We need a remote-controlled toy robot for next year's range, aimed at six- to ten-year-olds, and we expect to sell 60,000 a year. It should drive and turn on a hard floor, look as if it's walking, talk, light up, and fire three suction darts one at a time from its arm. The other hand should hold a 20 g toy. Children will pose the arms, so these must stay where they're put, even with the launcher raised. Nothing may break under a 30 N push at hand, muzzle or toe.

It has to stand in a box 400 mm high and 350 mm wide inside, and weigh under 1 kg. I want at least 0.15 m/s and an hour of driving from one 3.7 V rechargeable lithium cell. It charges from our 5 V adapter with the 3.5 mm barrel plug and obeys our 38 kHz infrared handset. A parent should be able to change the cell with a screwdriver, but a child mustn't get at it. For safety, darts are at least 57 mm long, carry no more than 0.08 J and should stick to a target 1 m away. The launcher mustn't fire sticks or pencils. No moving gap may take a 5 mm rod unless it also takes a 12 mm one.

Aim for a factory cost of 18 dollars without the box. We're a plastics moulder. Moulds with side slides cost us a lot extra, so keep them few, and the line has only screwdrivers and small hand presses.

The designer's answer:

## What the brief loads

At about 900 g the robot weighs 8.8 N, or 4.4 N a foot. The severe case is the 30 N push. At the toe, 85 mm ahead of the ankle, it makes 2.6 N m. At the muzzle, 135 mm from the shoulder with the arm straight, it makes 4 N m. The launcher arm, estimated at 180 g with its weight 60 mm out, needs 0.11 N m to stay raised.

## Walking without lifting a foot

A robot that really steps must balance on one leg. With ankles 101 mm apart and shoes 69 mm wide, its middle lies beyond the standing shoe's inner edge, so it would tip. Shifting the trunk takes more motors and sensors than 18 dollars allows.

Instead both feet stay on the floor, each with its own motor and two tyred wheels. Driven together they glide; driven in turn they slide past each other, and the legs follow up to 12 degrees each way. Leg and hidden rod form a parallelogram 102 mm long, with pivots 10 mm apart, which keeps the body upright. The knees are only styling.

The feet point out by 20 degrees for looks, but the wheels stand straight ahead. Wheels in line with the shoes would scrub against each other. Rollers carry the toes, and a third roller, 0.3 mm off the floor behind the axle, catches a backward rock.

The ankles' distance is set by fingers. At 78 mm the turned-in heels would leave only 4 mm when level. Each heel also comes 102 × sin 12° × sin 20° = 7.25 mm further in as its leg swings back. In walking the other foot gives way by as much, but a child can push both legs back. At 101 mm the level heels stand 27.3 mm apart, and even then 27.3 − 2 × 7.25 = 12.8 mm stay free. Long hip blocks carry the legs out that far.

## Drive at the floor

A small 130 motor gives 1 mN m at 10,000 rpm. A crown gear and three 3:1 stages make 81:1, so the 28 mm wheels turn at 123 rpm: 0.18 m/s. With 90% passed at each mesh, the axle gets 0.053 N m. At a friction of 0.7 the tyres slip at 4.4 × 0.7 × 14 = 43 N mm. A blocked robot therefore spins its wheels and doesn't stall its motors, and the feet need no slip clutch.

The toe push puts 30 × 85 / 10 = 255 N on the pin that joins rod and foot. Over a 57 mm span that bends a 4 mm pin at about 570 MPa. Soft headed steel would stay bent, so this one is a hardened dowel.

## Arms that swing, pose and give way

Motors in the shoulders would add cost and break when forced. A peg on each thigh lifts an upright rod by 2.1 mm, which rocks an 8 mm shoulder crank by 15 degrees. A rocker in the pelvis joins the two rods, so the legs move oppositely. Its spring seats cone pegs in V notches with about 29 N. If both legs are forced the same way, the pegs ride out at about 25 N a rod, until the hip stops take over.

For posing, a plain friction joint would lose its grip as it wears. Toothed discs hold the arm in 15 degree steps and slip at about 0.3 N m under a 26 N spring. The same disc and spring serve shoulders and elbows. Fixed stops end the travel and protect the wires, which run through the hollow pivots. Neck and fingers are light, so O-rings brake them.

## A launcher that knows its darts

A latch on the plunger would be simpler, but it would also fire a skewer. Here the latch drops into a groove in the dart itself, and a stick without that groove can't stay cocked. Only a pencil's point enters the bore, which is 5.1 mm across at its mouth.

Each spring has about 0.25 N/mm and works from 22 to 2 mm of compression: ½ × 0.25 × (22² − 2²) = 0.06 J. The dart is 65 mm long with a 15 mm cup.

Three release motors would cost more than one motor with a cam, which lifts the latches in turn. Lifting takes about 6 N, from the latch's spring and the dart's friction, at 3.8 mm: 23 N mm. Five stages of 304:1 in all give 180 N mm. That is more than needed, but the train reuses the feet's motor, pinion, compound gear and output gear. A second cam works a leaf switch that counts the shots.

## Shells for plain moulds

At 60,000 a year moulds pay for themselves, and the cost aim favours thin shells. Head, body and limbs are halves with 2 mm walls, which open along one direction without slides. Only earcup, shoulder crank and elbow peg need them. ABS suits the shells because it takes solvent cement: the joint caps must not come off in a child's hand, and polypropylene can't be cemented that way.

Gears, cranks and plungers are acetal, which runs well on steel. Detent discs and latches are nylon, so that unlike plastics rub. The rods are glass-filled nylon for stiffness. Most of the steel pins and shafts are headed or cropped from wire and nickel plated.

One size of tapping screw, 2.6 × 8 mm, closes all the shells. The heads lie in wells at the back, below or on the inner sides.

## Power and wires

A 700 mAh cell at an estimated 0.7 A of gliding lasts an hour at best. All three motors at rated load take the supply to 1.8 A. A starting motor draws up to 1.5 A, so the controller starts them one at a time. Each has a resettable fuse. The cell lies behind a back door with a hook and one captive screw.

Motors, cell, speaker, switches, charging socket, screws and nuts are bought. Two wires run down each leg, four go to the launcher and four through the neck. Their contacts pass the bores singly and click into plugs at the main board.

## Building it and opening it again

Foot drives, legs, launcher, hand, arms and head are built as groups. Legs and walking linkage are laid into the rear pelvis. Pelvis, arms and head then go into the rear torso, are plugged in, and the chest closes over them with six screws. The cell and door follow. The chest comes off again for repairs, but the cemented caps and hip blocks stay on.

## Check against the brief

The model doesn't yet have the changes asked for below: it still has the old launcher and darts, the 700 mAh cell, the hip pins' short seats, and the joints that need nut drivers or cement.

- **Box:** met; 350 mm high and 313 mm wide.
- **Mass under 1 kg:** about 900 g by estimate; to be weighed.
- **Speed:** met by calculation when gliding, 0.18 m/s at the motors' rated load. Driven in turn, the feet average 0.09 m/s: missed, unless the controller keeps the slower foot at 0.12 m/s.
- **Turning:** not shown; the toe rollers must skid sideways, and whether the tyres grip enough for that has to be worked out.
- **One hour:** not shown; 700 mAh / 0.7 A leaves no reserve for an ageing cell. To be tested, and a larger cell or a lower current is needed.
- **Supply and charger:** met; one 3.7 V cell and a 3.5 mm socket for 5 V.
- **Handset:** the chest board is to carry a 38 kHz receiver, but it looks forward only; control from behind is to be tested.
- **Cell access:** met; the door needs a screwdriver.
- **Dart length and energy:** met; 65 mm, and 0.06 J stored when cocked.
- **Sticking at 1 m:** to be tested.
- **Sticks and pencils:** missed; a skewer pushed in by hand shoots out when let go, and a sharp pencil's point also reaches the plunger, 7 mm inside the mouth. Before release, launcher and darts must be changed so that only a dart can push the spring back, and tested with skewers and pencils.
- **Finger gaps:** not shown between the shoes; 12.8 mm stay free with both legs pushed back to their stops, but the hips' play may use up the spare 0.8 mm. It must be worked out, and the stops set closer if it does. The shin stays less than 5 mm from the shoe's rim; all other gaps are to be tested with rods, above all those between thighs and belt.
- **Arms stay put:** the detents hold over twice the launcher's moment. That moment also reaches the legs as 1.3 N at the floor, and whether the parked gears hold it is to be tested.
- **20 g in the hand:** needs 5 N mm at the fingers; the O-rings' grip is to be tested.
- **30 N pushes:** missed at the toe by calculation. Its 255 N also act on the hip pin, 7 mm outside an ABS seat 9.2 mm deep, and press the seat's mouth with 255 / (4 × 9.2) × (4 + 6 × 7 / 9.2) = 59 MPa; ABS yields at about 45 MPa. The pins need deeper seats or steel sleeves. All pushes are to be tested, above all at the shoulder stops and the long hip blocks, whose stresses must first be worked out.
- **Walking look, voice, lamps and single shots:** provided for; to be tested.
- **Side slides:** met; three moulds need them.
- **Line tools:** missed in part; the two hip nuts and the charging socket's nut need a nut driver, and some joints are cemented. Before release the line must be allowed two nut drivers and an aired place for cementing, or these joints must change.
- **18 dollars:** not costed; to be priced before release. Shared motors and gears, plain moulds and hand-posed arms serve it; the many small pieces and the hand assembly work against it.

Two weak spots stay open. The launcher has no slip clutch, so a jam could strip its last pinion: a stalled motor would put about 80 N on a tooth of module 0.5. It needs a clutch, or a current limit that spares the tooth. Steps are timed without position sensors, so the stride will vary with the floor; the buyer must be asked whether that will do, or the hips need sensors.

design.py (build123d, millimetres) builds the pieces and their assembly, and ends with product, the parts list, where each made piece names the folder of its shop programs. Its other words: bodies: what moves as one, the first standing still; joins: how the copies of a body hold; joints: a tree, each at 0 in the pose drawn; stops: copies that meet at the end of a range; loops: pins that close a linkage; couples: gears, screws, belts and cables; followers: pushed along until they touch; rolls: how it runs on the floor; springs: their two ends; cables: drawn only; order: each copy with the way it comes from, and how far; show: about six seconds of the product at work; along: threaded on before the wire is fixed; bends: pressed aside as the other moves; yearly: how many are made in a year; spec: the ratings, loads, sizes and flows of such a product; drives: what moves each axis; tools: tool points with their payload. Part 1 of 4:

FILE: design.py
import math
from bisect import bisect
from collections import namedtuple
from functools import cache
from itertools import accumulate

from build123d import *


X, Y, Z = Vector(1, 0, 0), Vector(0, 1, 0), Vector(0, 0, 1)
LEFT, RIGHT = 1, -1  # the robot's own sides, along x; limbs are drawn as left ones and mirrored
SIDES = {LEFT: "left", RIGHT: "right"}
FRONT, BACK = -1, 1  # halves of head, body and upper arms, along y
INNER, OUTER = -1, 1  # halves of a leg or foot, along its own x
TOP, BOTTOM = 1, -1  # halves of a forearm, along its own y

# Skeleton
HIP_X, HIP_Y, HIP_Z = 50.5, 7.2, 163  # a 12 mm rod passes between the heels, even with both legs pushed back
TOE_OUT = 20
KNEE_Z, ANKLE_Z = 112, 61
SHOULDER_Z = 265
ELBOW_X, ELBOW_DROP = 127, 27

STRIDE = 4  # right leg forward, left leg back
ARM_SET = {LEFT: 15, RIGHT: 30}
ELBOW_SET = {LEFT: 75, RIGHT: 30}
HEAD_TURNED, GRIP_SHUT = -6, 5

# Ranges
HIP_SWING, ARM_RANGE, NECK_SWING, GRIP_RANGE = 12, 90, 30, 30

# Mouldings and screws
WALL, RIB, DRAFT, PIN_DRAFT = 2, 1.4, 0.7, 0.55
PLAY, BORE_PLAY, TIGHT = 0.15, 0.1, 0.04  # round a trapped or running moulding; across a bore on a steel pin; interference of a press fit
SEAM = 37  # a round face starts at this angle, clear of the partings
DEEP = 45  # further than any wall stands from its parting
SCREW, SMALL_SCREW = (2.6, 8, 4.9, 2.1), (2.2, 6.5, 4.2, 1.8)  # thread, length, head across, head high
BOSS, PILOT, SMALL_BOSS, SMALL_PILOT = 5.5, 2.1, 4.6, 1.7
WELL, WELL_BORE, WELL_FLOOR, SPIGOT = 7.8, 5.4, 3, 1
PLATE = 1.8  # doors, covers and soles
COVE, ROOT = 0.9, 0.7  # radii of inside corners: between walls, and at the roots of ribs and thin walls
BOARD = 1.6

# Head
EAR_Z, EAR_X, EARCUP_D, EARCUP_H, EAR_PEG = 313, 30, 21, 7.5, 6
BAND_Z, BAND_R, BAND_THICK, BAND_WIDE, BAND_END = 316.7, 30.3, 3, 10, 324.3
BAND_TAB, BAND_HOOK = (23.5, 30.5), 2.3  # a tab passes the helmet's wall from and to these x, and hooks behind it
VISOR = ((0, 325), (14, 325.5), (21, 327), (21.5, 316), (18, 305), (9, 302), (0, 301.5))  # half outline, x and z
VISOR_RIM = 0.8
VISOR_BACK = 15
NECK_D, NECK_BORE, NECK_SEAT, NECK_LUG, WIRE_GRIP = 16, 10, 284.2, 13.5, 2.4
O_RING, O_RING_Z = (14, 1.5), 278
SPEAKER_D, SPEAKER_Y, SPEAKER_Z = 28, 21, 315
HELMET_SCREWS = ((-18, 0, 295.5), (18, 0, 295.5), (0, 0, 337))

# Boards: width, height, middle of the underside, and screw holes from the middle
Board = namedtuple("Board", "wide high at holes")
HEAD_BOARD = Board(27, 28, (0, -9.4, 306), ((-9, -10), (9, -10)))
MAIN_BOARD = Board(42, 52, (0, 16, 247), ((-17, -22), (17, -22), (-17, 22), (17, 22)))
Terminals = namedtuple("Terminals", "x y ways pitch angle", defaults=(2, 0))  # the middle of a row of pins on a board
ZH, PH, XH = 1.5, 2, 2.5  # the pitches of JST's plugs; only the feet's, which have the same pins, are alike in series and ways
PLUGS = {"cell": Terminals(-7, 22, 3, XH), "head": Terminals(6, 22, 5), "chest": Terminals(-6.55, 15.5, 4, ZH), "launcher": Terminals(5.8, 15.5, 4),
         "switch": Terminals(-17.4, -13, 2, XH, 90), "charge": Terminals(17, -13.25, 2, ZH, 90), "right": Terminals(-4, -22, 2), "left": Terminals(4, -22, 2)}
PLUG_HIGH = {ZH: 5.6, PH: 6, XH: 9.8}
WIRE, POWER_WIRE, SUPPLY_WIRE = 0.9, 1, 1.3  # 28, 26 and 22 AWG
HEAD_PADS, CHEST_PADS = Terminals(0, -6, 2, 3.6), Terminals(0, 12.5, 4, 3.6)

# Torso
DISC_Z, DISC_D, DISC_RING, DISC_SEAT = 246, 20, 24, -31
CHEST_BOARD_Z, CHEST_SCREW_X, CHEST_PILOT = 248, 17, 9.2  # the board's two screws flank the lens, and take a push on it
CHEST_BOARD = Board(42, 46, (0, -22.4, CHEST_BOARD_Z), tuple((s * CHEST_SCREW_X, DISC_Z - CHEST_BOARD_Z) for s in (RIGHT, LEFT)))
CRESCENT_TOP, CRESCENT_LOW, CRESCENT_TIP = 275.4, 262.5, (17, 257)
BREASTPLATE = ((0, 223), (7, 226), (17, 241), (24, 262), (25, 281), (0, 281))
BREASTPLATE_HIGH = 0.9
FLANK_CREASE, CREASE_DEEP = ((27, 217), (44, 243)), 0.5  # under each side of the chest
FLASH = ((25.5, 258), (32, 272), (44, 279), (40, 282), (26.5, 282))
SADDLE_X, SHOULDER_X = 23, 50.5  # the cranks' inner and outer bearings
CRANK_LUG, CRANK_STOP = (12, 3, 4), 16  # reach, half width and thickness of the lug that stops a crank, and at what angle
CELL, CELL_Z, BAY = (30, 36.5, 7), 248, (31.4, 44)  # the cell's plug lies above it in the bay
BAY_Z, BAY_FLOOR, DOOR_Y, DOOR_Z, DOOR, DOOR_SCREW_Z = 251, 23, 31.5, 252, (37, 57), 276.8
DOOR_HOOK = (12, 1.8, 1.7)  # width, reach behind the wall, thickness
CAPTIVE_SCREW, CAPTIVE_NECK, CAPTIVE_WASHER = (2.5, 8, 5, 2.1), (1.8, 4.5), (1.76, 5, 0.3)  # M2.5; across and long; bore, outside, thickness
INSERT_D, INSERT_L, INSERT_Y = 3.5, 4, 29
PANEL_X, PANEL_Y, PANEL_Z, SWITCH_HOLES, SWITCH_EAR = 26, 28.5, 245, 15, 0.5  # switch on the right, charging socket on the left
TORSO_SCREWS = tuple((s * x, 0, z) for x, z in ((29, 222), (41.5, 248), (37, 278)) for s in SIDES)

# Pelvis and walking linkage
WAIST_GROOVES = (203, 206, 209)
HIP_BLOCK_D, HIP_FACE, HIP_END, HIP_TAB = 30, -11.4, 13.2, (15.6, 12)
HIP_LAND = (157, 164, (23, 176))  # the front wall is cut back to a land where a hip block's seat runs out of it: upright between two heights, then to this x and z
LINK = 10  # from hip axis to leg rod in front, and to the peg behind
PIN, PIN_HEAD, PIN_HEAD_H = 4, 6.5, 1.5
HIP_PIN_L, THIGH_PEG_L, ROD_X, WIRE_R = 19, 39.7, -1.7, 9
HIP_BOSS, BOLT_HEAD, BOLT_THREAD, BOLT_TAIL = 8, 8.5, 3, 6  # the leg hangs on a shouldered bolt with an M3 tail
HIP_BOLT_L, HIP_PIN_DEEP = ROD_X + 0.1 - HIP_FACE + HIP_BOSS, HIP_PIN_L - (ROD_X + 0.1 - HIP_FACE)
HIP_WASHER, HIP_NUT = (3.2, 9, 0.8), (5.5, 2.4, 4)  # ISO 7093 and ISO 10511 M3
HIP_RIBS, HIP_PAD = (50, 130, 230, 270, 310), 3.4  # round the hip block's boss; the thigh's wall at the hip
LEG_ROD, ARM_ROD_X, ARM_ROD_WIDE, ROD_THICK, FORK_PLAY = (7.4, 5.3), 11, 6, 3.6, 0.06
DECK_Z, ROCKER_Z, ROCKER_Y, CRANK_R, CRANK_PIN, ROCKER_PEG = 181.3, 192, 8.5, 8, 3.4, 4.4
ROCKER_THICK, ROCKER_PIN_Y, ROCKER_PIN_L = 2.5, -4.6, 26
PEG_L, PEG_TIP, VEE = 4.2, 2, 40  # the rocker's pegs end in cones of this half angle, which lie in V notches of the arm rods
Spring = namedtuple("Spring", "wire outer coils free fitted")
ROCKER_SPRING = Spring(1.1, 9.5, 3, 13, 9.5)  # 29 N: the pegs ride up their notches at 25 N a rod, twice what the raised launcher asks
PELVIS_SCREWS = ((-28, 0, 190), (28, 0, 190), (0, 0, 152), (0, 0, 206))

# Legs and feet
CAP_D, CAP_RING, CAP_SUNK = 14, 18.5, 2.7
KNEE_X, CHEEK_X, CHEEK_THICK, CHEEK_R = 23.5, 28.3, 3, 19
THIGH_PLATE = ((-9, 174), (7, 174), (11, 160), (9, 134), (-1, 130), (-11, 140), (-13, 160))
THIGH_STRIP = (7, 124, 172)  # down the front: half width, from and to
LEG_SCREWS = ((0, 0, KNEE_Z), (0, -21, 78), (0, 10, 136), (0, 19, 68))
FOOT_SCREWS = ((0, -70, 21), (0, 29.8, 22.5))
TOE_WINDOW = ((-90, 35), (-39, 35), (-50, 45), (-90, 45))  # y and z
TOE_STRUT_Y = -51  # a strut across the pane holds its ends in their opening
WELT_Z, INSTEP_RIBS = 8.5, (55, 57.5)
SOLE_Z, SOLE_INSET = 4, 1.15
ROD_PIN_L, ROD_PIN_BOSS = 60, 27.4  # the bosses for its ends stand so far from the middle of the foot

# Gear trains
MODULE, SHIFT, BACKLASH, SHAFT = 0.5, 0.3, 0.06, 2
MOTOR_TEETH, CROWN_TEETH, PINION_TEETH, GEAR_TEETH = 8, 24, 10, 30
GEAR_FACE, OUTPUT_FACE, PINION_FACE, MOTOR_PINION_FACE, LEVEL, HUB, HUB_L = 2, 2.65, 3.4, 5, 2.8, 4.6, 6.8
GATE_POCKET = (3.2, 5.8, 0.5)  # a ring in the compound gear's flat face: two radii and the depth
CROWN_TIP, CROWN_ROOT, CROWN_BACK, CROWN_FLOAT = 1.75, 2.8, 4, 0.12  # from the motor's axis
CENTRES = MODULE * (PINION_TEETH + GEAR_TEETH) / 2  # the bores' play adds 0.12 under load, which leaves a contact ratio of 1.16
MOTOR_D, MOTOR_FLATS, MOTOR_L, MOTOR_SHAFT_L, MOTOR_BOSS, TERMINAL_X = 20.1, 15.1, 25, 9, 6.1, 6.6  # 130 motor
MOTOR_TAIL, MOTOR_STUB, MOTOR_EDGE = (10, 2.3), 1.2, 1  # the boss on its end cap, the shaft behind that, and the radius of the drawn can's front edge

# A foot's drive, about the middle of its axle and square to the way it runs
AXLE_AT, AXLE_L, WHEEL_D, RIM_D, TYRE_WIDE, WHEEL_X = (2, 5), 40, 28, 23, 6, 12
AXLE_Z = WHEEL_D / 2
MOTOR_X, MOTOR_Y, CASE_X, CASE_SIDE, CASE_BACK, CASE_HIGH, FIRST_LEVEL = 5, -24.1, 8.2, 3, 9, 8.5, 4.6
CASE_SCREWS = ((-8.8, -30), (0, 12.7), (13.5, -19))
ROLLER_AT, ROLLER_D, ROLLER_X, TOE_AXLE_L = (20, -64), 14, 11, 35
HEEL_AT, HEEL_Z, HEEL_PIN_L = (8, 21), ROLLER_D / 2 + 0.3, 18  # the heel roller is just off the floor, so that it takes no weight from the tyres

# Shoulder and elbow detents, from the face on which the toothed flange bears
ARMOUR_SEAT, ELBOW_FACE, ELBOW_SEAT = 54, -21, -18
JOURNAL, NOSE, NOSE_TIP, WIRE_BORE, KEY = 12, 10.2, 9, 6, 10.5
DETENT_D, DETENT_TEETH, DETENT_TOOTH, DETENT_THICK, DETENT_FLATS = 20, 24, 0.7, 2.5, 21
DISC_R, LUG_REACH, LUG_WIDE, STOP_THICK, PEG_COLLAR = 12.7, 12.4, 8.8, 2.8, 3
DETENT_SPRING = Spring(1, 12.6, 3, 20.5, 8.5)  # 26 N: the joint slips at 0.3 N m, three times the launcher's weight moment
DISC_BACK = 2 * DETENT_THICK + DETENT_TOOTH + 0.05
RETAINER = (16, 0.3, 0.8)  # a push-on washer on the nose keeps the spring squeezed: outside, thickness, height of its teeth
NOSE_STEP = DISC_BACK + DETENT_SPRING.fitted
NOSE_RIB = NOSE_STEP + RETAINER[2] + 0.35
NOSE_END = NOSE_RIB + WALL + 0.3
GUIDE_START, GUIDE_COVE = 7, 1.2  # the disc's guides have round roots from here on, and meet the nose's bearing in this radius

# Arms and hand
SHOULDER_CAP = (79, 12, 32.5)  # x, z, height over the parting
ARM_ROOT, ARM_RINGS = 74, ((94.5, -14.5), (97, -17))
ARMOUR_SCREWS, UPPER_ARM_SCREWS = ((65, 0, 24), (66, 0, -25)), ((98, 0, -13),)
FOREARM_SCREWS = ((9, 0, -8), (-17, 0, 38), (18, 0, 38))
WRIST_Z, TANG = 54.3, (14, 8)
PALM = ((-15, 56.8), (15, 56.8), (17.5, 66), (16, 84), (5.5, 84), (4, 72), (-6, 71), (-8, 76), (-17, 74))
PALM_HIGH, PALM_SCREWS = 12, ((0, 0, 63),)
KNUCKLE, KNUCKLE_D, TRUNNION, TONGUE_WIDE = (10.7, 79), 5.6, 3, 12
GRIP_RING, GRIP_SQUEEZE = (TRUNNION, 1), 0.2  # the palm screw squeezes an O-ring on each side of the knuckle
GRIP_SEAT = TONGUE_WIDE / 2 + GRIP_RING[1] - GRIP_SQUEEZE
FINGER, FINGER_THICK, FINGER_PITCH = ((-0.3, 10.7), (-3.5, 17.5), (-11, 25)), 4.2, 5.4
THUMB = ((-14.5, 69.5), (-8.8, 69.5), (-8.8, 72.2), (-10.6, 72.2), (-10.8, 77), (-12.9, 83), (-13.2, 86), (-12.2, 89.5), (-15.6, 90.5), (-17.3, 86.5), (-17.2, 82.5), (-14.8, 76.5))
THUMB_WIDE, THUMB_RIBS = 13, (((-15.5, -5), (68.2, 70)), ((-11, -8), (71.8, 74.5)), ((-9, -6), (69, 72.5)))  # ribs seat its root and its hook: from and to in x and z
THUMB_RIB_Y = 4  # they start so far from the parting, clear of the thumb's gate

# Launcher, from the elbow toward the muzzle
LAUNCHER = ((0, -19), (4, -19), (9, -17.5), (15, -13), (19.3, -5), (20.6, 3), (20.8, 13), (23.5, 16), (26.3, 24), (28, 41), (28.7, 41.3), (28.7, 68), (27.9, 68.5), (27.9, 69.5), (29.6, 72),
            (29.6, 82), (27.5, 85), (24.6, 86), (23.3, 99), (22, 100.5), (19, 101), (18.3, 105.5), (0, 106.7))  # radius, z
LAUNCHER_ROOM = ((0, -17), (3.7, -17), (8, -15.7), (13.5, -11.7), (17.4, -4.3), (18.6, 3.4), (18.8, 13.8), (21.6, 17), (24.4, 25), (26.1, 42), (26.5, 43.5), (26.5, 66), (26, 68), (26, 70.5),
                 (27.6, 73), (27.6, 81.3), (26.2, 83.3), (22.7, 84.5), (21.4, 98.3), (17.2, 99.2), (16.4, 103.6), (0, 104.7))
DOME = 6  # points of those outlines that make the round back
LAUNCHER_BAND = ((26.3, 24), (28, 41), 1.8)
LAUNCHER_PANEL, NOSE_NOTCHES = (29.3, 13, 43, 66), (45, 90, 135)  # radius, half height, from and to; angles from the parting
LAUNCHER_SCREWS = ((-22, 0, 74), (22, 0, 74), (-15.5, 0, 19), (15.5, 0, 19))
MUZZLE_Z, MUZZLE_R, BORE_R, BORES = 108, 14.5, 9, (90, 210, 330)
DART_L, STEM_L, DART_D, DART_NECK, CUP_D, CUP_GRIP = 65, 59, 4.4, 2.6, 15, 5
COVER_Z, GEAR_CASE_Z, GEAR_CASE_R, BREECH_Z, BREECH_R = 27.7, 44, 21.9, 80, 21.5
LATCH_Z, LATCH_THICK, LATCH_WIDE, LATCH_END, LATCH_CATCH, LATCH_LIFT, CAM_R, CAM_PLAY = 82, 3, 9, 13.2, 0.8, 1.5, 2.9, 0.2
STROKE, PLUNGER_D, COLLAR, PLUNGER_TAIL, SPRING_SEAT = 20, 6.2, 2.5, 3, 1.5
FUNNEL = 0.8  # leads the plunger's tip back into the breech after a dart was pushed past its latch, and seats the collar
FIRING_SPRING = Spring(0.5, 6, 15, 34, BREECH_Z - STROKE - COLLAR - GEAR_CASE_Z - SPRING_SEAT)
LATCH_SPRING = Spring(0.3, 2.8, 6, 7, 5.5)
TIE_R, TIES, GUN_MOTOR = 17.3, (30, 150, 270), (0, -17.3)
COVER_SCREWS, LEAF_SWITCH, CAM_SHAFT_L = ((13, -8), (0, 16)), (7.5, 14), 64
CAM_NOSE, LATCH_NOSE, CAM_THICK, CAM_HUB, CAM_PARKED = 0.8, 2.5, LATCH_THICK - 0.2, 3, 270  # two radii, two lengths, and where the cam's nose rests
SHAFT_FLAT, INDEX_THICK = 0.6, 3  # from the cam shaft's axis to the flats that time its two cams
BRIM_Z = LATCH_Z + LATCH_THICK + 0.2

# A form is a sculpted body. Each row is (place along it, from and to across it, height on the plus and on the minus
# side of the parting, fullness: 2 is an ellipse, 5 nearly square). An open end has no wall.
Form = namedtuple("Form", "along across pull rows open", defaults=[(False, False)])


def upright(*rows, open=(False, False)):
    """A form that is symmetric about x = 0, from rows of (z, half width, back, front, fullness)."""
    return Form("z", "x", "y", tuple((z, -w, w, back, front, n) for z, w, back, front, n in rows), open)


def sideways(*rows, open=(False, False)):
    """A form along x, from rows of (x, lowest z, highest z, half depth, fullness)."""
    return Form("x", "z", "y", tuple((x, z0, z1, deep, deep, n) for x, z0, z1, deep, n in rows), open)


HELMET = upright((287, 23, 23, 23, 2.3), (291, 26, 26, 26, 2.3), (304, 28, 28, 27, 2.3), (318, 29, 29, 27, 2.3), (330, 27, 27, 24, 2.2),
                 (339, 20, 20, 17, 2.1), (344, 11, 11, 9, 2), (345.5, 4, 4, 3, 2))
CHEST = upright((213, 32, 24, 25, 2.6), (222, 39, 28, 30, 2.7), (240, 46, 30, 35, 2.8), (258, 48.5, 30, 35, 2.8), (273, 48, 29, 31, 2.8),
                (282, 44, 25, 25, 2.7), (286.5, 34, 19, 19, 2.6))
YOKE_ROWS = ((27.5, 252, 292, 13, 2.2), (33, 248, 291, 19, 2.2), (42, 246, 287, 20, 2.2), (SHOULDER_X, 247, 283, 18, 2.1))
YOKES = sideways(*YOKE_ROWS), sideways(*((-x, *rest) for x, *rest in YOKE_ROWS[::-1]))
BACKPACK = upright((218, 21, 33, 9, 6), (228, 23, 33.5, 9, 6), (235, 34.5, 33.5, 9, 6), (243, 37, 33.5, 9, 6), (256, 35.5, 33.5, 9, 6),
                   (270, 25, 33.5, 9, 6), (284, 22, 33, 9, 6))
WAIST = upright((195, 28, 21, 22, 2.6), (204, 28, 21, 22, 2.6), (212.9, 29, 21.5, 22.5, 2.6), open=(True, False))
WAIST_NECK = upright((207, 25, 17.5, 17.5, 2.6), (212, 25, 17.5, 17.5, 2.6), (218, 25, 17.5, 17.5, 2.6), open=(True, False))
WAIST_FLANGE = upright((215.1, 27.5, 20, 20, 2.6), (216.3, 27.5, 20, 20, 2.6), (217.5, 27.5, 20, 20, 2.6))
BELT = upright((180, 35, 25, 29, 2.6), (185, 36.5, 26, 30, 2.6), (195, 35.5, 26, 29, 2.6), (200, 32, 24, 26, 2.6))
CROTCH = upright((145, 10, 10, 12, 2.6), (148, 16, 16, 19, 2.6), (158, 21, 20, 25, 2.6), (172, 23.5, 21, 27.5, 2.6), (184, 24, 21.5, 27.5, 2.6), open=(False, True))

# A leg, about its own upright axis: x outward, y toward the heel
THIGH = Form("z", "y", "x", ((108, -21, 19, 19, 18, 3), (122, -22, 21, 20.5, 19, 3), (139, -21, 21, 19.5, 17.5, 3.2), (147, -20, 20, 18, 11, 3.6),
                             (163, -18, 18, 14.5, 11, 4), (174, -14, 14, 12, 10.5, 4), (178.5, -6, 6, 9, 9, 4)))
SHIN = Form("z", "y", "x", ((33, -35, 26, 26.5, 26.5, 2.8), (46, -40, 29, 27.2, 27.2, 2.8), (62, -39, 30, 27, 27, 2.8), (80, -31, 26, 24, 24, 2.7),
                            (98, -23, 20, 19, 19, 2.7), (114, -19, 17, 16.5, 16.5, 2.7)), (True, True))
KNEECAP = Form("z", "y", "x", ((86, -31, -22, 3, 3, 2.4), (90, -32, -16, 8, 8, 2.4), (100, -31, -12, 13, 13, 2.6), (112, -29, -10, 15, 15, 2.8),
                               (121, -26, -10, 13, 13, 2.8), (125, -23, -13, 9, 9, 2.8)))
SOLE_SHAPE = (2.8, 4.5)  # round toe, square heel
SHOE = Form("z", "y", "x", ((2, -84, 34, 33.5, 33.5, SOLE_SHAPE), (7, -85, 35, 34.5, 34.5, SOLE_SHAPE), (18, -85, 35, 34.5, 34.5, SOLE_SHAPE),
                            (27, -84, 34, 33, 33, SOLE_SHAPE), (30, -81, 32, 31.5, 31.5, SOLE_SHAPE)), (True, False))
TOE = Form("z", "y", "x", ((25, -83, -6, 31, 31, 2.8), (35, -81, -12, 30, 30, 2.8), (44, -77, -20, 27, 27, 2.8), (49, -71, -26, 22.5, 22.5, 2.7),
                           (53, -57, -33, 12, 12, 2.5)), (True, False))
TOE_WINDOW_BACK = Form("z", "y", "x", ((33, -78.5, -15, 27.3, 27.3, 2.8), (40, -75.6, -21, 25.2, 25.2, 2.8), (43.5, -72.2, -24, 22.7, 22.7, 2.8),
                                       (48, -69, -27, 20, 20, 2.8)), (True, True))
HEEL = Form("z", "y", "x", tuple((z, -20, y, 30.2, 30.2, 2.8) for z, y in ((25, 33.8), (33, 34.8), (55, 34.8))), (True, False))  # it rises round the shin's rim and keeps fingers out
SHIN_WAY = Form("z", "y", "x", tuple((z, front, back, 28, 28, (2.8, 2.9)) for z, front, back in (  # the shin swings in it, less than 5 mm from its rim
    (26.8, -43, 29), (42, -44, 32.3), (54, -43.4, 32.3), (60.5, -42.2, 32.3))))

# An arm, about the shoulder axis
ARMOUR = Form("z", "x", "y", ((-39, 62, 71, 5, 5, 2.2), (-36, 56, 78, 13, 13, 2.3), (-25, 53, 85, 23, 23, 2.6), (-5, 53, 91, 29, 29, 2.8),
                              (12, 53, 95, 29, 29, 2.8), (25, 55, 95, 24, 24, 2.6), (32, 60, 89, 15, 15, 2.3), (35, 69, 80, 5, 5, 2.1)))
FIN = Form("z", "x", "y", ((4, 76, 90, 10, 10, 2.2), (18, 76, 98, 16, 16, 2.2), (30, 78, 103, 13, 13, 2.2), (37, 89, 104, 8, 8, 2.2), (41, 97, 102, 2.5, 2.5, 2.2)))
ARMOUR_COLLAR = sideways((51, -21, 23, 21, 2.2), (53, -24, 26, 24, 2.2), (62, -24, 26, 24, 2.2), open=(False, True))
UPPER_ARM = sideways((ARM_ROOT, -15, 14, 13, 2.3), (83, -21, 14, 14, 2.3), (92, -33, 11, 14.5, 2.3), (100, -40, 0, 14.5, 2.3),
                     (ELBOW_X + ELBOW_FACE - 0.2, -40, -11, 13, 2.2), open=(True, False))
UPPER_ARM_FLANGE = sideways(*((ARM_ROOT + x, -17.5, 16.5, 15.5, 2.3) for x in (0.2, 1.2, 2.2)))

# The hand's forearm, about the elbow: x outward, z toward the hand
FOREARM = Form("z", "x", "y", ((-21, -5, 5, 5, 5, 2), (-18, -12, 13, 13, 13, 2.1), (-8, -18, 21, 21, 21, 2.3), (12, -20, 27, 27, 27, 2.3),
                               (28, -26, 29, 29, 29, 2.1), (42, -26, 27, 27, 27, 2), (52, -23, 23, 23, 23, 2)), (False, True))
CUFF = upright((47, 24.5, 24.5, 24.5, 2), (50, 26, 26, 26, 2), (55, 26, 26, 26, 2), (58, 24, 24, 24, 2))
CUFF_LIP = upright((52, 22.5, 22.5, 22.5, 2), (57, 22.5, 22.5, 22.5, 2), (62, 22, 22, 22, 2), open=(True, True))
ELBOW_HUB = sideways((ELBOW_FACE, -16, 16, 16, 2.1), (-15, -16.8, 16.8, 16.8, 2.1), (-5, -16.8, 16.8, 16.8, 2.1), open=(False, True))

TORSO_FORMS = {FRONT: (CHEST, *YOKES), BACK: (CHEST, *YOKES, BACKPACK)}
PELVIS_FORMS = (CROTCH, BELT, WAIST, WAIST_NECK)
LEG_FORMS, FOOT_FORMS = (THIGH, SHIN, KNEECAP), (SHOE, TOE, HEEL)
ARMOUR_FORMS, FOREARM_FORMS = (ARMOUR, FIN, ARMOUR_COLLAR), (FOREARM, CUFF, CUFF_LIP, ELBOW_HUB)


def point(form, along, across, high):
    return Vector(*({form.along: along, form.across: across, form.pull: high}[k] for k in "xyz"))


@cache
def contour(form, side, count=160):
    """Fine rows on curves that pass through the given ones and never overshoot them."""
    rows = [(u, v0, v1, plus if side > 0 else minus, *(n if isinstance(n, tuple) else (n, n))) for u, v0, v1, plus, minus, n in form.rows]
    steps = [math.hypot(b[0] - a[0], max(abs(q - p) for p, q in zip(a[1:5], b[1:5]))) for a, b in zip(form.rows, form.rows[1:])]
    rates = [[(q - p) / h for p, q in zip(a, b)] for a, b, h in zip(rows, rows[1:], steps)]
    slopes = [rates[0], *([2 * p * q / (p + q) if p * q > 0 else 0 for p, q in zip(a, b)] for a, b in zip(rates, rates[1:])), rates[-1]]
    starts, fine = [0, *accumulate(steps)], []
    for s in (starts[-1] * i / count for i in range(count + 1)):
        k = min(bisect(starts, s), len(steps)) - 1
        t, h = (s - starts[k]) / steps[k], steps[k]
        fine.append([(1 + 2 * t) * (1 - t) ** 2 * a + t * (1 - t) ** 2 * h * p + t * t * (3 - 2 * t) * b + t * t * (t - 1) * h * q
                     for a, b, p, q in zip(rows[k], rows[k + 1], slopes[k], slopes[k + 1])])
    return fine


def between(rows, keys, key):
    k = min(max(bisect(keys, key), 1), len(keys) - 1)
    t = min(max((key - keys[k - 1]) / (keys[k] - keys[k - 1]), 0), 1)
    return [a + (b - a) * t for a, b in zip(rows[k - 1], rows[k])]


def row_at(form, side, u, inset=0):
    """The row at u of the surface that lies inset below the skin."""
    fine = contour(form, side)
    places = [r[0] for r in fine]
    ball = [(between(fine, places, u + inset * math.sin(a)), inset * math.cos(a)) for a in (math.radians(k) for k in range(-90, 91, 5))]
    least, most = (min, max) if inset > 0 else (max, min)
    return [u, most(r[1] + d for r, d in ball), least(r[2] - d for r, d in ball), least(r[3] - d for r, d in ball), *between(fine, places, u)[4:]]


def height(form, side, at, inset=0):
    """How far the skin stands from the parting, over the point at."""
    u, v = (dict(zip("xyz", at))[k] for k in (form.along, form.across))
    _, v0, v1, high, *n = row_at(form, side, u, inset)
    out = (2 * v - v0 - v1) / (v1 - v0)
    return high * max(1 - abs(out) ** n[out > 0], 0) ** (1 / n[out > 0])


def arch(form, side, row, tilt, sink, lean):
    """Half a section, standing on the parting. Its flanks lean in and its plane tilts, for draft."""
    u, v0, v1, high, *n = row
    mid, wide = (v0 + v1) / 2, (v1 - v0) / 2
    lean, points = min(lean * high, 0.3 * wide), []
    spot = lambda v, h: point(form, u + tilt * h, v, side * h)
    for way, power in zip((-1, 1), n):
        turns = [(math.cos(t) ** (2 / power), math.sin(t) ** (2 / power)) for t in (math.pi / 2 * k / 60 for k in range(60))] + [(0, 1)]
        fine = [(mid + way * (wide - lean * s) * c, high * s) for c, s in turns]
        run = [0, *accumulate(math.dist(a, b) for a, b in zip(fine, fine[1:]))]
        points.append([spot(*between(fine, run, run[-1] * k / 7)) for k in range(8)])
    points = [spot(v0 - lean * sink / high, -sink), *points[0][1:], *points[1][-2:0:-1], spot(v1 + lean * sink / high, -sink)]
    ways = [(spot(lean, high) - spot(0, 0)).normalized() * (points[1] - points[0]).length,
            (spot(lean, 0) - spot(0, high)).normalized() * (points[-1] - points[-2]).length]
    return Wire([Edge.make_spline(points, ways, parameters=list(range(len(points))), scale=False), Edge.make_line(points[-1], points[0])])


@cache
def half(form, side, inset=0, sink=0, past=0):
    """The solid half of a form on one side of its parting, inset below the skin. It sinks through the parting and runs past its open ends."""
    first, last = (form.rows[k][0] + way * (-past if is_open else inset) for k, way, is_open in zip((0, -1), (1, -1), form.open))
    fine = [row_at(form, side, first + (last - first) * (1 - math.cos(math.pi * k / 80)) / 2, inset) for k in range(81)]
    fine = [r for r in fine if r[2] - r[1] > 3 and r[3] > 1.5]
    run = [0, *accumulate(math.hypot(b[0] - a[0], max(abs(q - p) for p, q in zip(a[1:4], b[1:4]))) for a, b in zip(fine, fine[1:]))]
    count, slope = min(3 * len(form.rows) - 4, 18), math.tan(math.radians(1.2))
    rows = [between(fine, run, run[-1] * k / (count - 1)) for k in range(count)]
    tilts = [slope * (1 - 2 * k / (count - 1)) for k in range(count)]
    return Solid.make_loft([arch(form, side, row, tilt, sink, 2 * slope) for row, tilt in zip(rows, tilts)])


def cone(at, way, d, length, draft=0):
    """A round of diameter d at its foot, which swells by the draft (or narrows, if that is negative)."""
    foot = Plane(Plane(Vector(at), z_dir=way).location * Rot(Z=SEAM))
    if not draft:
        return Solid.make_cylinder(d / 2, length, foot)
    return Solid.make_cone(d / 2, d / 2 + length * math.tan(math.radians(draft)), length, foot)


def block(xs, ys, zs):
    return Solid.make_box(*(abs(b - a) for a, b in (xs, ys, zs)), Plane((min(xs), min(ys), min(zs))))


def wedge(up, xs, ys, zs, draft=DRAFT):
    """A block that has its sizes at its foot, and swells by the draft along up."""
    across = Z if abs(up.X) else X
    plane = Plane((sum(xs) / 2, sum(ys) / 2, sum(zs) / 2), across, across.cross(up))
    size = Vector(*(abs(b - a) for a, b in (xs, ys, zs)))
    wide, high, long = (abs(size.dot(way)) for way in (plane.x_dir, up, plane.z_dir))
    swell = high * math.tan(math.radians(draft))
    corner = Plane(plane.from_local_coords((-wide / 2, -high / 2, -long / 2)), plane.x_dir, plane.z_dir)
    return Solid.make_wedge(wide, high, long, -swell, -swell, wide + swell, long + swell, corner)


def rib(side, xs, zs, start=-2, draft=DRAFT):
    """A rib in a half that parts at y = 0, from start up to the wall."""
    return wedge(Y * side, xs, (side * start, side * DEEP), zs, draft)


def slot(side, xs, zs, depth):
    """A drafted notch in the rim or a rib of such a half."""
    return wedge(Y * side, xs, (-2 * side, side * depth), zs, -DRAFT)


def off_mouth(edges, room, mouth):
    """Those edges that don't lie in the face by which a room opens toward mouth."""
    level = max(mouth.dot(Vector(corner)) for corner in room.vertices())
    return [edge for edge in edges if mouth.dot(edge @ 0.5) < level - 0.01]


def rounded(room, mouth, radius):
    """A room with round corners, but for its mouth."""
    return room.fillet(radius, off_mouth(room.edges(), room, mouth))


def ribbed(room, mouth, *ribs):
    """A room less the ribs that stand in it, with round roots."""
    rest = Compound(room.cut(*ribs).solids())
    return rest.fillet(ROOT, off_mouth(new_edges(room, *ribs, combined=rest), room, mouth))


def profile(points, corner=0):
    """A polygon, with its corners rounded if a radius is given."""
    twice_area = sum(a[0] * b[1] - a[1] * b[0] for a, b in zip(points, [*points[1:], points[0]]))
    with BuildSketch() as sketch:
        Polygon(*(points if twice_area > 0 else points[::-1]), align=None)
        if corner:
            fillet(sketch.vertices(), corner)
    return sketch.face()


def both_sides(points):
    """A whole outline from its half, which starts and ends on x = 0."""
    return [*points, *((-x, z) for x, z in points[-2:0:-1])]


def grown(face, by):
    return Face(face.outer_wire().offset_2d(by))


def prism(face, axis, start, end, draft=0):
    """A sketch pushed along an axis; its own x and y are the two other axes, in their order."""
    plane, way = {"x": (Plane.YZ, 1), "y": (Plane.XZ, -1), "z": (Plane.XY, 1)}[axis]
    with BuildPart() as solid:
        extrude(plane.offset(way * start) * face, abs(end - start), dir=plane.z_dir * math.copysign(1, way * (end - start)), taper=draft)
    return solid.solid()


def turned(points, angle=360, dome=0):
    """A solid of revolution about z, from (radius, z) points. So many of them after the first may lie on one smooth curve."""
    section = profile(list(points))
    if dome:
        section = Face(Wire([Edge.make_spline([Vector(p) for p in points[1:dome + 1]]), *Wire.make_polygon([*points[dome:], *points[:2]], close=False).edges()]))
    return Solid.revolve(Rot(Z=SEAM if angle == 360 else 0) * (Plane.XZ * section), angle, Axis.Z)


def spot(at, way, across=None, side=LEFT):
    """A place with its z along way; on the right side it is the mirror image, for pieces that are symmetric themselves."""
    at, way = Vector(at), Vector(way)
    across = Vector(across) if across is not None else Z if abs(way.X) > 0.5 else X
    return Location(Plane(*(Vector(side * v.X, v.Y, v.Z) for v in (at, across, way))))


def polar(r, angle):
    return r * math.cos(math.radians(angle)), r * math.sin(math.radians(angle))


def skin(forms, side):
    return [half(form, side) for form in forms]


def inside(form, side, coved):
    """The room inside half a form; if coved, its end walls meet its sides in a radius."""
    room = half(form, side, WALL, 1, 1)
    if not coved:
        return room
    ends = room.faces().sort_by(Axis((0, 0, 0), point(form, 1, 0, 0)))
    return room.fillet(COVE, [ends[k].edges().sort_by(SortBy.LENGTH)[-1] for k, is_open in zip((0, -1), form.open) if not is_open])


def hollow(forms, side, keep=(), rooms=(), coved=(), walls=()):
    """The room inside a half shell, less the ribs and bosses that stand in it. The forms in coved have round corners, and walls are ribs with round roots."""
    first, *rest = [*(inside(form, side, form in coved) for form in forms), *rooms]
    room = first.fuse(*rest) if rest else first
    for wall in walls:
        room = ribbed(room, point(forms[0], 0, 0, -side), wall)
    return room.cut(*keep) if keep else room


def relief(form, side, outline, high):
    """A raised panel that follows the skin."""
    return half(form, side, -high, 1) & prism(outline, form.pull, side * 2, side * DEEP, PIN_DRAFT)


def groove(form, side, tool, deep):
    return tool.cut(half(form, side, deep, 0.5))


def panel_line(form, side, start, end):
    """A fine groove between two points, x and z, in a half that parts at y = 0."""
    (x, z), run = start, Vector(end) - Vector(start)
    tool = Pos(x, 0, z) * Rot(Y=-math.degrees(math.atan2(run.Y, run.X))) * rib(side, (0, run.length), (-0.4, 0.4), -0.3)
    return groove(form, side, tool, 0.5)


def window(outline, side):
    return prism(outline, "y", side * 2, side * DEEP, DRAFT)


def window_pane(form, side, outline, flange, sunk):
    """A pane that follows the skin and fills a window, with a flange behind the wall."""
    with BuildPart() as pane:
        add(half(form, side, WALL + 0.08, 1) & window(flange, side))
        add(half(form, side, sunk, 1) & window(grown(outline, -0.1), side))
        add(half(form, side, WALL + 1.6, 1), mode=Mode.SUBTRACT)
    return pane.part


def posts(screws, up, wells):
    """Screw wells in one half, or the bosses that meet them in the other."""
    return [cone(Vector(at) - up * 2, up, WELL if wells else BOSS, DEEP, DRAFT) for at in screws]


def spigots(screws, up):
    """Each boss enters its well, which lines the halves up."""
    return [spot(at, -up) * turned(((0, -1), (2.6, -1), (2.6, SPIGOT - 0.3), (2.3, SPIGOT), (0, SPIGOT))) for at in screws]


def well_holes(screws, up):
    bore, clear = WELL_BORE / 2, SCREW[0] / 2 + 0.1
    hole = turned(((0, -2), (2.7, -2), (2.7, SPIGOT), (clear, SPIGOT), (clear, WELL_FLOOR), (bore, WELL_FLOOR), (bore + 0.5, DEEP), (0, DEEP)))
    return [spot(at, up) * hole for at in screws]


def pilot_holes(screws, up, depths):
    r, slope = PILOT / 2 + 0.03, math.tan(math.radians(PIN_DRAFT))
    return [spot(at, up) * turned(((0, -2), (1.4, -2), (1.4, -SPIGOT), (r, 0.4 - SPIGOT), (r - slope * (deep + 0.6), deep), (0, deep))) for at, deep in zip(screws, depths)]


def small_pilot(at, way, deep):
    return cone(at, way, SMALL_PILOT + 0.06, deep, -PIN_DRAFT)


def waisted_hole(d, start, middle, end):
    """A hole along z that two drafted pins form; it is d across where they meet, and has a lead-in at its start."""
    r = lambda z: d / 2 + abs(z - middle) * math.tan(math.radians(PIN_DRAFT))
    return turned(((0, start), (r(start) + 0.3, start), (r(start + 0.3), start + 0.3), (d / 2, middle), (r(end), end), (0, end)))


def blind_hole(d, deep):
    """A hole along z with a lead-in, whose outer half is drafted."""
    mouth = d / 2 + deep / 2 * math.tan(math.radians(PIN_DRAFT))
    return turned(((0, -0.1), (mouth + 0.3, -0.1), (mouth, 0.3), (d / 2, deep / 2), (d / 2, deep), (0, deep)))


def fasten(forms, side, screws, well_side, depths=None):
    """Adds the screws' holes to the half shell that is being built; pilots are cored down to the wall."""
    up = point(forms[0], 0, 0, side)
    if side == well_side:
        add(well_holes(screws, up), mode=Mode.SUBTRACT)
        return
    reach = lambda at: max(height(form, side, at, WALL + 0.6) for form in forms if form.rows[0][0] < at["xyz".index(form.along)] < form.rows[-1][0])
    add(spigots(screws, up))
    add(pilot_holes(screws, up, depths or [min(reach(at), 22) for at in screws]), mode=Mode.SUBTRACT)


def cap_seat(at, up, top):
    """A round boss for a cap: the boss, the room under it, and the recess in it."""
    at = Vector(at)
    boss = spot(at, up) * turned(((0, 3), (CAP_RING / 2 + 0.4, 3), (CAP_RING / 2, top - 0.7), (CAP_RING / 2 - 0.7, top), (0, top)))
    recess = spot(at, up) * turned(((0, top - CAP_SUNK), (CAP_D / 2, top - CAP_SUNK), (CAP_D / 2, top - 0.3), (CAP_D / 2 + 0.4, top + 0.1), (0, top + 0.1)))
    return boss, cone(at + up, up, CAP_D + 1, top - CAP_SUNK - PLATE - 1, -DRAFT), recess


def board_holes(board):
    return [(board.at[0] + u, board.at[2] + v) for u, v in board.holes]


def board_bosses(board, side, deep=6.6):
    """Bosses that carry a board inside the front or back half, and their pilots."""
    y = board.at[1] - BOARD * (side == FRONT)
    return ([cone((x, y, z), Y * side, SMALL_BOSS, DEEP, DRAFT) for x, z in board_holes(board)],
            [small_pilot((x, y - side, z), Y * side, deep) for x, z in board_holes(board)])


def other_hand(part):
    with BuildPart() as mirrored:
        mirror(part, about=Plane.YZ)
    return mirrored.part


# ---- Head

def visor_outline():
    return profile(both_sides(VISOR), 2)


def helmet_ports(side):
    """Openings for the neck, the visor, the earcups' pegs and the headband's tabs. The neck's bore ends in a grip for the head's wires."""
    r, grip, foot = NECK_BORE / 2, WIRE_GRIP / 2, HELMET.rows[0][0]
    neck = turned(((0, O_RING_Z - 3), (r, O_RING_Z - 3), (r, foot - 0.4), (grip, foot + 0.2), (grip, foot + 4), (0, foot + 4)))
    return [neck, *[window(visor_outline(), side)] * (side == FRONT),
            *(cone((s * 22, 0, EAR_Z), X * s, EAR_PEG + PLAY, 9) for s in SIDES),
            *(slot(side, (s * 22, s * 30), (BAND_END - PLAY, BAND_END + WALL + PLAY), BAND_WIDE / 2 + PLAY) for s in SIDES)]


def helmet_half(side):
    up, foot = Y * side, HELMET.rows[0][0]
    own = block((-DEEP, DEEP), (0, side * DEEP), (270, 350))
    flange, tail = NECK_LUG if side == FRONT else 10.5, O_RING[0] / 2  # the front flange meets the neck's stops
    neck = turned(((0, O_RING_Z - 2.6), (tail + 0.3, O_RING_Z - 2.1), (tail + 0.6, O_RING_Z - 1.05), (tail, O_RING_Z - 1), (tail, O_RING_Z + 1), (tail + 0.6, O_RING_Z + 1.05),
                   (tail + 0.6, NECK_SEAT - 2.5), (flange, NECK_SEAT - 2.1), (flange, NECK_SEAT - 0.4),
                   (NECK_D / 2, NECK_SEAT - 0.1), (NECK_D / 2, foot - 0.4), (10, foot - 0.35), (10, foot + 1), (0, foot + 1)))
    ear = turned(((0, 22), (11.2, 22), (11, EAR_X - 0.8), (10.3, EAR_X - 0.4), (3, EAR_X - 0.05), (0, EAR_X - 0.05)))
    keep = posts(HELMET_SCREWS, up, side == BACK) + [rib(side, (s * 26, s * 31), (EAR_Z - 5.5, EAR_Z + 5.5)) for s in SIDES]
    with BuildPart() as helmet:
        add(half(HELMET, side))
        add([neck & own, *(spot((0, 0, EAR_Z), X * s) * ear & own for s in SIDES)])
        if side == FRONT:
            add(relief(HELMET, side, grown(visor_outline(), 2.4), VISOR_RIM))  # rim round the visor
            add(relief(HELMET, side, profile(((-5, 289), (5, 289), (2, 298), (-2, 298)), 0.8), 1))  # chin
            add(relief(HELMET, side, profile(((0, 333), (4, 339), (-4, 339)), 0.8), 0.7))  # crest
            bosses, holes = board_bosses(HEAD_BOARD, side)
            keep += bosses
        else:  # speaker seat and sound holes
            r = SPEAKER_D / 2
            keep.append(spot((0, SPEAKER_Y, SPEAKER_Z), Y) * turned(((r + 0.2, -2.5), (r + 1.3, -2.5), (r + 1.6, 12), (r - 1.5, 12), (r - 1.3, 0), (r + 0.1, 0))))
            grille = [(0, 0), *(polar(4.5, a) for a in range(0, 360, 60)), *(polar(9, a) for a in range(0, 360, 30))]
            holes = [cone((u, SPEAKER_Y, SPEAKER_Z + v), Y, 2.3, 12, 1) for u, v in grille]
        add(hollow([HELMET], side, keep), mode=Mode.SUBTRACT)
        add(helmet_ports(side) + holes, mode=Mode.SUBTRACT)
        fasten([HELMET], side, HELMET_SCREWS, BACK)
    return helmet.part


def make_helmet_front():
    return helmet_half(FRONT)


def make_helmet_back():
    return helmet_half(BACK)


def make_visor():
    tabs = profile(((-10, 300), (10, 300), (12, 327), (-12, 327)), 1)
    with BuildPart() as visor:
        add(window_pane(HELMET, FRONT, visor_outline(), tabs, 0.5))
        split(bisect_by=Plane.XZ.offset(VISOR_BACK))
    return visor.part


def make_headband():
    r0, r1, w, (tip, root) = BAND_R, BAND_R + BAND_THICK, BAND_WIDE / 2, BAND_TAB
    section = ((r0, 0), (r0 + 0.1, -w), (r1 - 0.9, -w), (r1 - 0.1, 0.8 - w), (r1, 0), (r1 - 0.1, w - 0.8), (r1 - 0.9, w), (r0 + 0.1, w))
    with BuildPart() as band:
        add(spot((0, 0, BAND_Z), -Y) * turned(section, 180))
        add([wedge(Y * side, (-40, 40), (0, side * 2 * w), (BAND_Z - 2, BAND_END)) for side in (FRONT, BACK)], mode=Mode.SUBTRACT)
        add([slot(side, (s * tip, s * root), (BAND_END + 0.1, BAND_END + WALL), w - 0.2) for s in SIDES for side in (FRONT, BACK)])  # tabs
        add([slot(side, (s * tip, s * (tip + BAND_HOOK)), (BAND_END - BAND_HOOK, BAND_END + WALL), w - 0.2) for s in SIDES for side in (FRONT, BACK)])  # hooks
    return band.part


def make_earcup():
    r, h, peg = EARCUP_D / 2, EARCUP_H, EAR_PEG / 2
    with BuildPart() as cup:  # peg and flange behind it
        add(turned(((1.5, -6), (5, -6), (5, -4.3), (peg, -4.2), (peg, 0), (r, 0.15), (r - 0.1, h - 2.5), (r - 1.6, h - 0.6), (r - 2.5, h - 0.6), (r - 2.7, 2.4),
                    (5.4, 2.4), (5.2, h - 1), (3, h), (0, h), (0, h - 2.2), (1.4, h - 2.2))))
    return cup.part


def make_speaker():
    r = SPEAKER_D / 2
    with BuildPart() as speaker:
        add(turned(((0, -1.4), (5, -2), (r - 2, -0.6), (r - 2, 0), (r, 0), (r, -1.1), (r - 2.3, -1.1), (11.4, -3.1), (6.75, -3.1), (6.75, -5), (0, -5))))
        add(block((-2.5, 2.5), (-10.7, -7), (-3.7, -3)))  # terminals
    return speaker.part


def o_ring(bore, cord):
    with BuildPart() as ring:
        Torus((bore + cord) / 2, cord / 2)
    return ring.part


def bare_board(board):
    with BuildPart() as laminate:
        with BuildSketch():
            RectangleRounded(board.wide, board.high, 2)
            with Locations(*board.holes):
                Circle(1.2, mode=Mode.SUBTRACT)
        extrude(amount=BOARD)
    return laminate.part


def make_head_board():
    return bare_board(HEAD_BOARD)


def make_chest_board():
    return bare_board(CHEST_BOARD)


def make_main_board():
    return bare_board(MAIN_BOARD)


# ---- Torso

def crescent_outline():
    x, z = CRESCENT_TIP
    with BuildSketch() as crescent:
        with BuildLine():
            ThreePointArc((x, z), (0, CRESCENT_TOP), (-x, z))
            ThreePointArc((-x, z), (0, CRESCENT_LOW), (x, z))
        make_face()
        fillet(crescent.vertices(), 0.9)
    return crescent.face()


def torso_ports(side):
    windows = [cone((0, DISC_SEAT + 1, DISC_Z), -Y, DISC_RING + 0.15, 9, -DRAFT), window(crescent_outline(), FRONT)]
    return [*windows * (side == FRONT), half(WAIST_NECK, side, -PLAY, 0.3), cone((0, 0, NECK_SEAT - 1), Z, NECK_D + 2 * PLAY, 7),
            *(cone((s * (SADDLE_X - 2), 0, SHOULDER_Z), X * s, JOURNAL + 0.25, SHOULDER_X - SADDLE_X + 3) for s in SIDES)]


def back_recesses(wall=0):
    """Cell bay, door seat, switch and socket recesses, each with so much wall round it."""
    shapes = [(0, BAY_Z, *BAY, BAY_FLOOR), (0, DOOR_Z, DOOR[0] + 2 * PLAY, DOOR[1] + 2 * PLAY, DOOR_Y), (-PANEL_X, PANEL_Z, 7, 21, PANEL_Y)]
    return [*(rib(BACK, (x - w / 2 - wall, x + w / 2 + wall), (z - h / 2 - wall, z + h / 2 + wall), y - wall) for x, z, w, h, y in shapes),
            cone((PANEL_X, PANEL_Y - wall, PANEL_Z), Y, 11 + 2 * wall, 12, DRAFT)]


def panel_seats():
    """Room for the socket's nut, and the slot for the switch's body."""
    return [cone((PANEL_X, PANEL_Y - PLATE, PANEL_Z), -Y, 12.6, 9, DRAFT), wedge(-Y, (-PANEL_X - 3.05, -PANEL_X + 3.05), (PANEL_Y + 0.5, 19), (PANEL_Z - 5.45, PANEL_Z + 5.45))]


def hook_slot():
    """The door's hook passes through the seat and lies behind the wall below it."""
    (wide, reach, _), edge = DOOR_HOOK, DOOR_Z - DOOR[1] / 2
    return wedge(-Y, (-wide / 2 - 0.3, wide / 2 + 0.3), (DOOR_Y + 0.05, BAY_FLOOR), (edge - reach - 0.4, edge + 3.3))


def insert_seat():
    """Room for the door screw's washer, and under it the hole for the brass insert."""
    r, hole = CAPTIVE_WASHER[1] / 2 + 0.1, (INSERT_D - TIGHT) / 2
    return spot((0, INSERT_Y, DOOR_SCREW_Z), Y) * turned(((0, -INSERT_L - 1), (hole, -INSERT_L - 1), (hole, -0.3), (hole + 0.3, 0), (r, 0), (r + 0.05, 3), (0, 3)))

def crank_stops():
    """Ribs above and below each crank's lug take a hand's force on the arm, which spares the rods."""
    reach, wide, thick = CRANK_LUG
    high, inner = Vector(reach, wide).rotate(Axis.Z, CRANK_STOP).Y + 0.03, SHOULDER_X - WALL - thick - 0.7
    return [rib(FRONT, (s * inner, s * SHOULDER_X), (SHOULDER_Z + k * high, SHOULDER_Z + k * (high + 3)), 8) for s in SIDES for k in (-1, 1)]


def flank_crease(side):
    """A groove under one side of the chest. Its lower flank lies flat, so that the steep skin keeps no feather edge."""
    start, end = (Vector(side * x, 0, z) for x, z in FLANK_CREASE)
    run, floor = end - start, half(CHEST, FRONT, CREASE_DEEP, 0.5)
    down = Y.cross(run).normalized() * side
    feet = [min((p for p, _ in floor.find_intersection_points(Axis(start + run * k / 6, Y))), key=Y.dot) for k in range(7)]
    tool = Solid.make_loft([Wire.make_polygon([p + down * u - Y * v for u, v in ((-0.6, 0), (3, 0), (3, 6), (-0.7, 6))]) for p in feet])
    return groove(CHEST, FRONT, tool, CREASE_DEEP)


def torso_half(side):
    up, forms = Y * side, TORSO_FORMS[side]
    brake = rib(side, (-11.5, 11.5), (O_RING_Z - 0.9, O_RING_Z + 0.9), draft=0.5) - cone((0, 0, O_RING_Z - 3), Z, O_RING[0] + 1.7 * O_RING[1], 6)
    keep = [*posts(TORSO_SCREWS, up, side == BACK), brake]
    saddles = [rib(side, (s * SADDLE_X, s * (SADDLE_X + RIB)), (SHOULDER_Z - 9, SHOULDER_Z + 9)) for s in SIDES]
    with BuildPart() as torso:
        add(skin(forms, side))
        if side == FRONT:
            add(relief(CHEST, side, profile(both_sides(BREASTPLATE)[:5] + both_sides(BREASTPLATE)[6:], 2), BREASTPLATE_HIGH))
            add([relief(CHEST, side, profile([(s * x, z) for x, z in FLASH], 0.6), 0.6) for s in SIDES])
            add(cone((0, -28, 224.5), up, 7, 5.3, -3))  # stud at the breastplate's point
            add([flank_crease(s) for s in SIDES], mode=Mode.SUBTRACT)
            bosses, holes = board_bosses(CHEST_BOARD, side, CHEST_PILOT)
            keep += [*bosses, *crank_stops(), cone((0, DISC_SEAT, DISC_Z), up, DISC_RING + 3.4, 8, DRAFT)]
        else:
            switch_screws = [(-PANEL_X, PANEL_Y + 0.4, PANEL_Z + s * SWITCH_HOLES / 2) for s in SIDES]
            plug_x, plug_z = PLUGS["cell"].x, MAIN_BOARD.at[2] + PLUGS["cell"].y
            bosses, holes = board_bosses(MAIN_BOARD, side)
            stop = NECK_LUG * math.sin(math.radians(NECK_SWING))
            (bay, *recesses), (bay_wall, seat_wall, *walls) = back_recesses(), back_recesses(PLATE)
            tub = bay_wall.fuse(seat_wall)
            keep += [*bosses, tub.fillet(ROOT, new_edges(bay_wall, seat_wall, combined=tub)), *walls, cone((0, DOOR_Y + 1, DOOR_SCREW_Z), -Y, 8.2, 9.9, -DRAFT), *(cone(at, -Y, 5, 8.2, -DRAFT) for at in switch_screws),
                     *(rib(side, (s * 11, s * 15), (NECK_SEAT - 1.7, NECK_SEAT + 1.5), stop) for s in SIDES)]  # the neck's stops
            holes += [rounded(bay, up, COVE), *recesses, *panel_seats(), hook_slot(), insert_seat(), *(small_pilot(at, -Y, 7) for at in switch_screws), cone((PANEL_X, PANEL_Y - 3, PANEL_Z), Y, 8.2, 5),
                      block((plug_x - 5.4, plug_x + 5.4), (BAY_FLOOR - 3, BAY_FLOOR + 1), (plug_z - 3.8, plug_z + 3.8))]  # window for the cell's plug
        add(hollow(forms, side, keep, coved=(CHEST, *YOKES) if side == BACK else YOKES, walls=saddles), mode=Mode.SUBTRACT)
        add(torso_ports(side) + holes, mode=Mode.SUBTRACT)
        fasten(forms, side, TORSO_SCREWS, BACK)
    return torso.part


def make_torso_front():
    return torso_half(FRONT)


def make_torso_back():
    return torso_half(BACK)


def make_crescent():
    return window_pane(CHEST, FRONT, crescent_outline(), grown(crescent_outline(), 1.2), -0.3)


def make_chest_ring():
    r0, r1 = DISC_D / 2 + 0.2, DISC_RING / 2
    with BuildPart() as ring:
        add(turned(((r0, -1.2), (r1 + 1.4, -1.2), (r1 + 1.4, 0), (r1, 0), (r1 - 0.1, 5.3), (r1 - 0.7, 6), (r0 + 0.6, 6), (r0 + 0.1, 5.3))))
    return ring.part


def make_chest_lens():
    r, foot = DISC_D / 2, DISC_SEAT - CHEST_BOARD.at[1] + BOARD + 0.05  # its skirt stands on the chest board
    with BuildPart() as lens:
        with BuildSketch(Plane.XZ):
            with BuildLine():
                Polyline((r - 1.5, 4.2), (r - 0.9, foot), (r + 1, foot), (r + 0.9, -1.25), (r, -1.25), (r - 0.1, 5.3))
                TangentArc((0, 7), (r - 0.1, 5.3), tangent=(1, 0))
                TangentArc((0, 5.5), (r - 1.5, 4.2), tangent=(1, 0))
                Line((0, 5.5), (0, 7))
            make_face()
        revolve(axis=Axis.Z)
    return lens.part


def make_battery_door():
    """A hook holds its lower edge and one captive screw its upper."""
    (wide, reach, thick), edge = DOOR_HOOK, DOOR[1] / 2
    hook = ((edge - 2.6, 0.3), (edge - 0.5, -thick), (edge + reach, -thick), (edge + reach, -0.05), (edge - 0.1, -0.05), (edge - 0.1, 0.3))
    with BuildPart() as door:
        with BuildSketch():
            RectangleRounded(*DOOR, 1)
            with Locations((0, DOOR_Z - DOOR_SCREW_Z)):
                Circle(CAPTIVE_SCREW[0] / 2 + 0.1, mode=Mode.SUBTRACT)
        extrude(amount=PLATE, taper=2)
        add(prism(profile(hook), "x", -wide / 2, wide / 2))
        with Locations((0, 0, PLATE)), GridLocations(1, 3, 1, 4):
            Box(16, 1.2, 0.8)  # grip
    return door.part


def washer(bore, outside, thick):
    with BuildPart() as ring:
        with BuildSketch():
            Circle(outside / 2)
            Circle(bore / 2, mode=Mode.SUBTRACT)
        extrude(amount=thick)
    return ring.part


def make_door_screw():
    """Its washer's teeth ride over the thread once and close on the neck, so that it stays with the door."""
    neck, long = CAPTIVE_NECK
    with BuildPart() as captive:
        add(screw(*CAPTIVE_SCREW, point=0.3))
        add(Pos(Z=-long) * washer(neck, CAPTIVE_SCREW[0] + 1, long), mode=Mode.SUBTRACT)
    return captive.part


def make_cell():
    with BuildPart() as cell:
        Box(*CELL, align=(Align.CENTER, Align.CENTER, Align.MIN))
        fillet(cell.edges().filter_by(Axis.Y), 1.5)
        add(block((-DEEP, DEEP), (4 - CELL[1] / 2, -DEEP), (0, CELL[2] / 2)), mode=Mode.SUBTRACT)  # the ledge of its protection board
    return cell.part


def make_slide_switch():
    with BuildPart() as switch:
        add([block((-2.9, 2.9), (-9.8, 9.8), (0, SWITCH_EAR)), block((-2.9, 2.9), (-5.3, 5.3), (-5, 0)), block((-1.5, 1.5), (0, 3), (0, 4.5))])
        add([block((-0.8, 0.8), (y - 0.2, y + 0.2), (-8, -4)) for y in (-3, 0, 3)])
        add([cone((0, s * SWITCH_HOLES / 2, -2), Z, 2.4, 3) for s in SIDES], mode=Mode.SUBTRACT)
    return switch.part


def make_charging_socket():
    with BuildPart() as socket:  # for a 3.5 x 1.35 barrel plug
        add(turned(((0, -12), (4, -12), (4, 0), (5.1, 0), (5.1, 1), (4.6, 1.5), (1.95, 1.5), (1.95, -7.5), (0.65, -7.5), (0.65, 0.5), (0, 0.5))))
        add([block((-0.8, 0.8), (y - 0.15, y + 0.15), (-17, -11)) for y in (-2.6, 0, 2.6)])
    return socket.part


def make_socket_nut():
    with BuildPart() as nut:
        with BuildSketch():
            RegularPolygon(5, 6, major_radius=False, rotation=30)
            Circle(4, mode=Mode.SUBTRACT)
        extrude(amount=-2)
    return nut.part


# ---- Pelvis and walking linkage

def hip_frame(side):
    return Pos(side * HIP_X, HIP_Y) * Rot(Z=side * TOE_OUT)


def beyond(x):
    """All that lies further out than x in the body, as the left hip sees it."""
    return hip_frame(LEFT).inverse() * block((x, 80), (-60, 60), (130, 200))


def hip_tab_y():
    return HIP_Y - (HIP_X - HIP_TAB[0] - WALL / 2) * math.tan(math.radians(TOE_OUT))


def pelvis_ports(side):
    """Seats of the hip blocks, guides of the arm rods, and the cables' way."""
    r, top = HIP_BLOCK_D / 2 + PLAY * (side == FRONT), WAIST_NECK.rows[-1][0]  # the blocks are cemented into the rear half
    with BuildSketch() as seat:
        with BuildLine():
            edge = ThreePointArc((0.2 * side, HIP_Z - r), (side * r, HIP_Z), (0.2 * side, HIP_Z + r))
            Polyline(edge @ 1, (-side * 20, HIP_Z + r + 0.3), (-side * 20, HIP_Z - r - 0.3), edge @ 0)
        make_face()
    hip = hip_frame(LEFT) * (prism(seat.face(), "x", -50, -6) & beyond(HIP_END - PLAY))
    ports = [hip, hip.mirror(Plane.YZ)]
    for zs in ((DECK_Z - 1, DECK_Z + 2.5), (top - 3.5, top + 1)):
        ports += [slot(side, (s * (ARM_ROD_X - ROD_THICK / 2 - PLAY), s * (ARM_ROD_X + ROD_THICK / 2 + PLAY)), zs, ARM_ROD_WIDE / 2 + 0.1) for s in SIDES]
        ports += [slot(side, (-7.5, 7.5), zs, 10)] * (side == FRONT)
    reach = HIP_TAB[1] / 2 + side * hip_tab_y() + 0.4
    return ports + [slot(side, (s * (HIP_TAB[0] - PLAY), s * (HIP_TAB[0] + WALL + PLAY)), (DECK_Z - 1, DECK_Z + 2.5), reach) for s in SIDES]
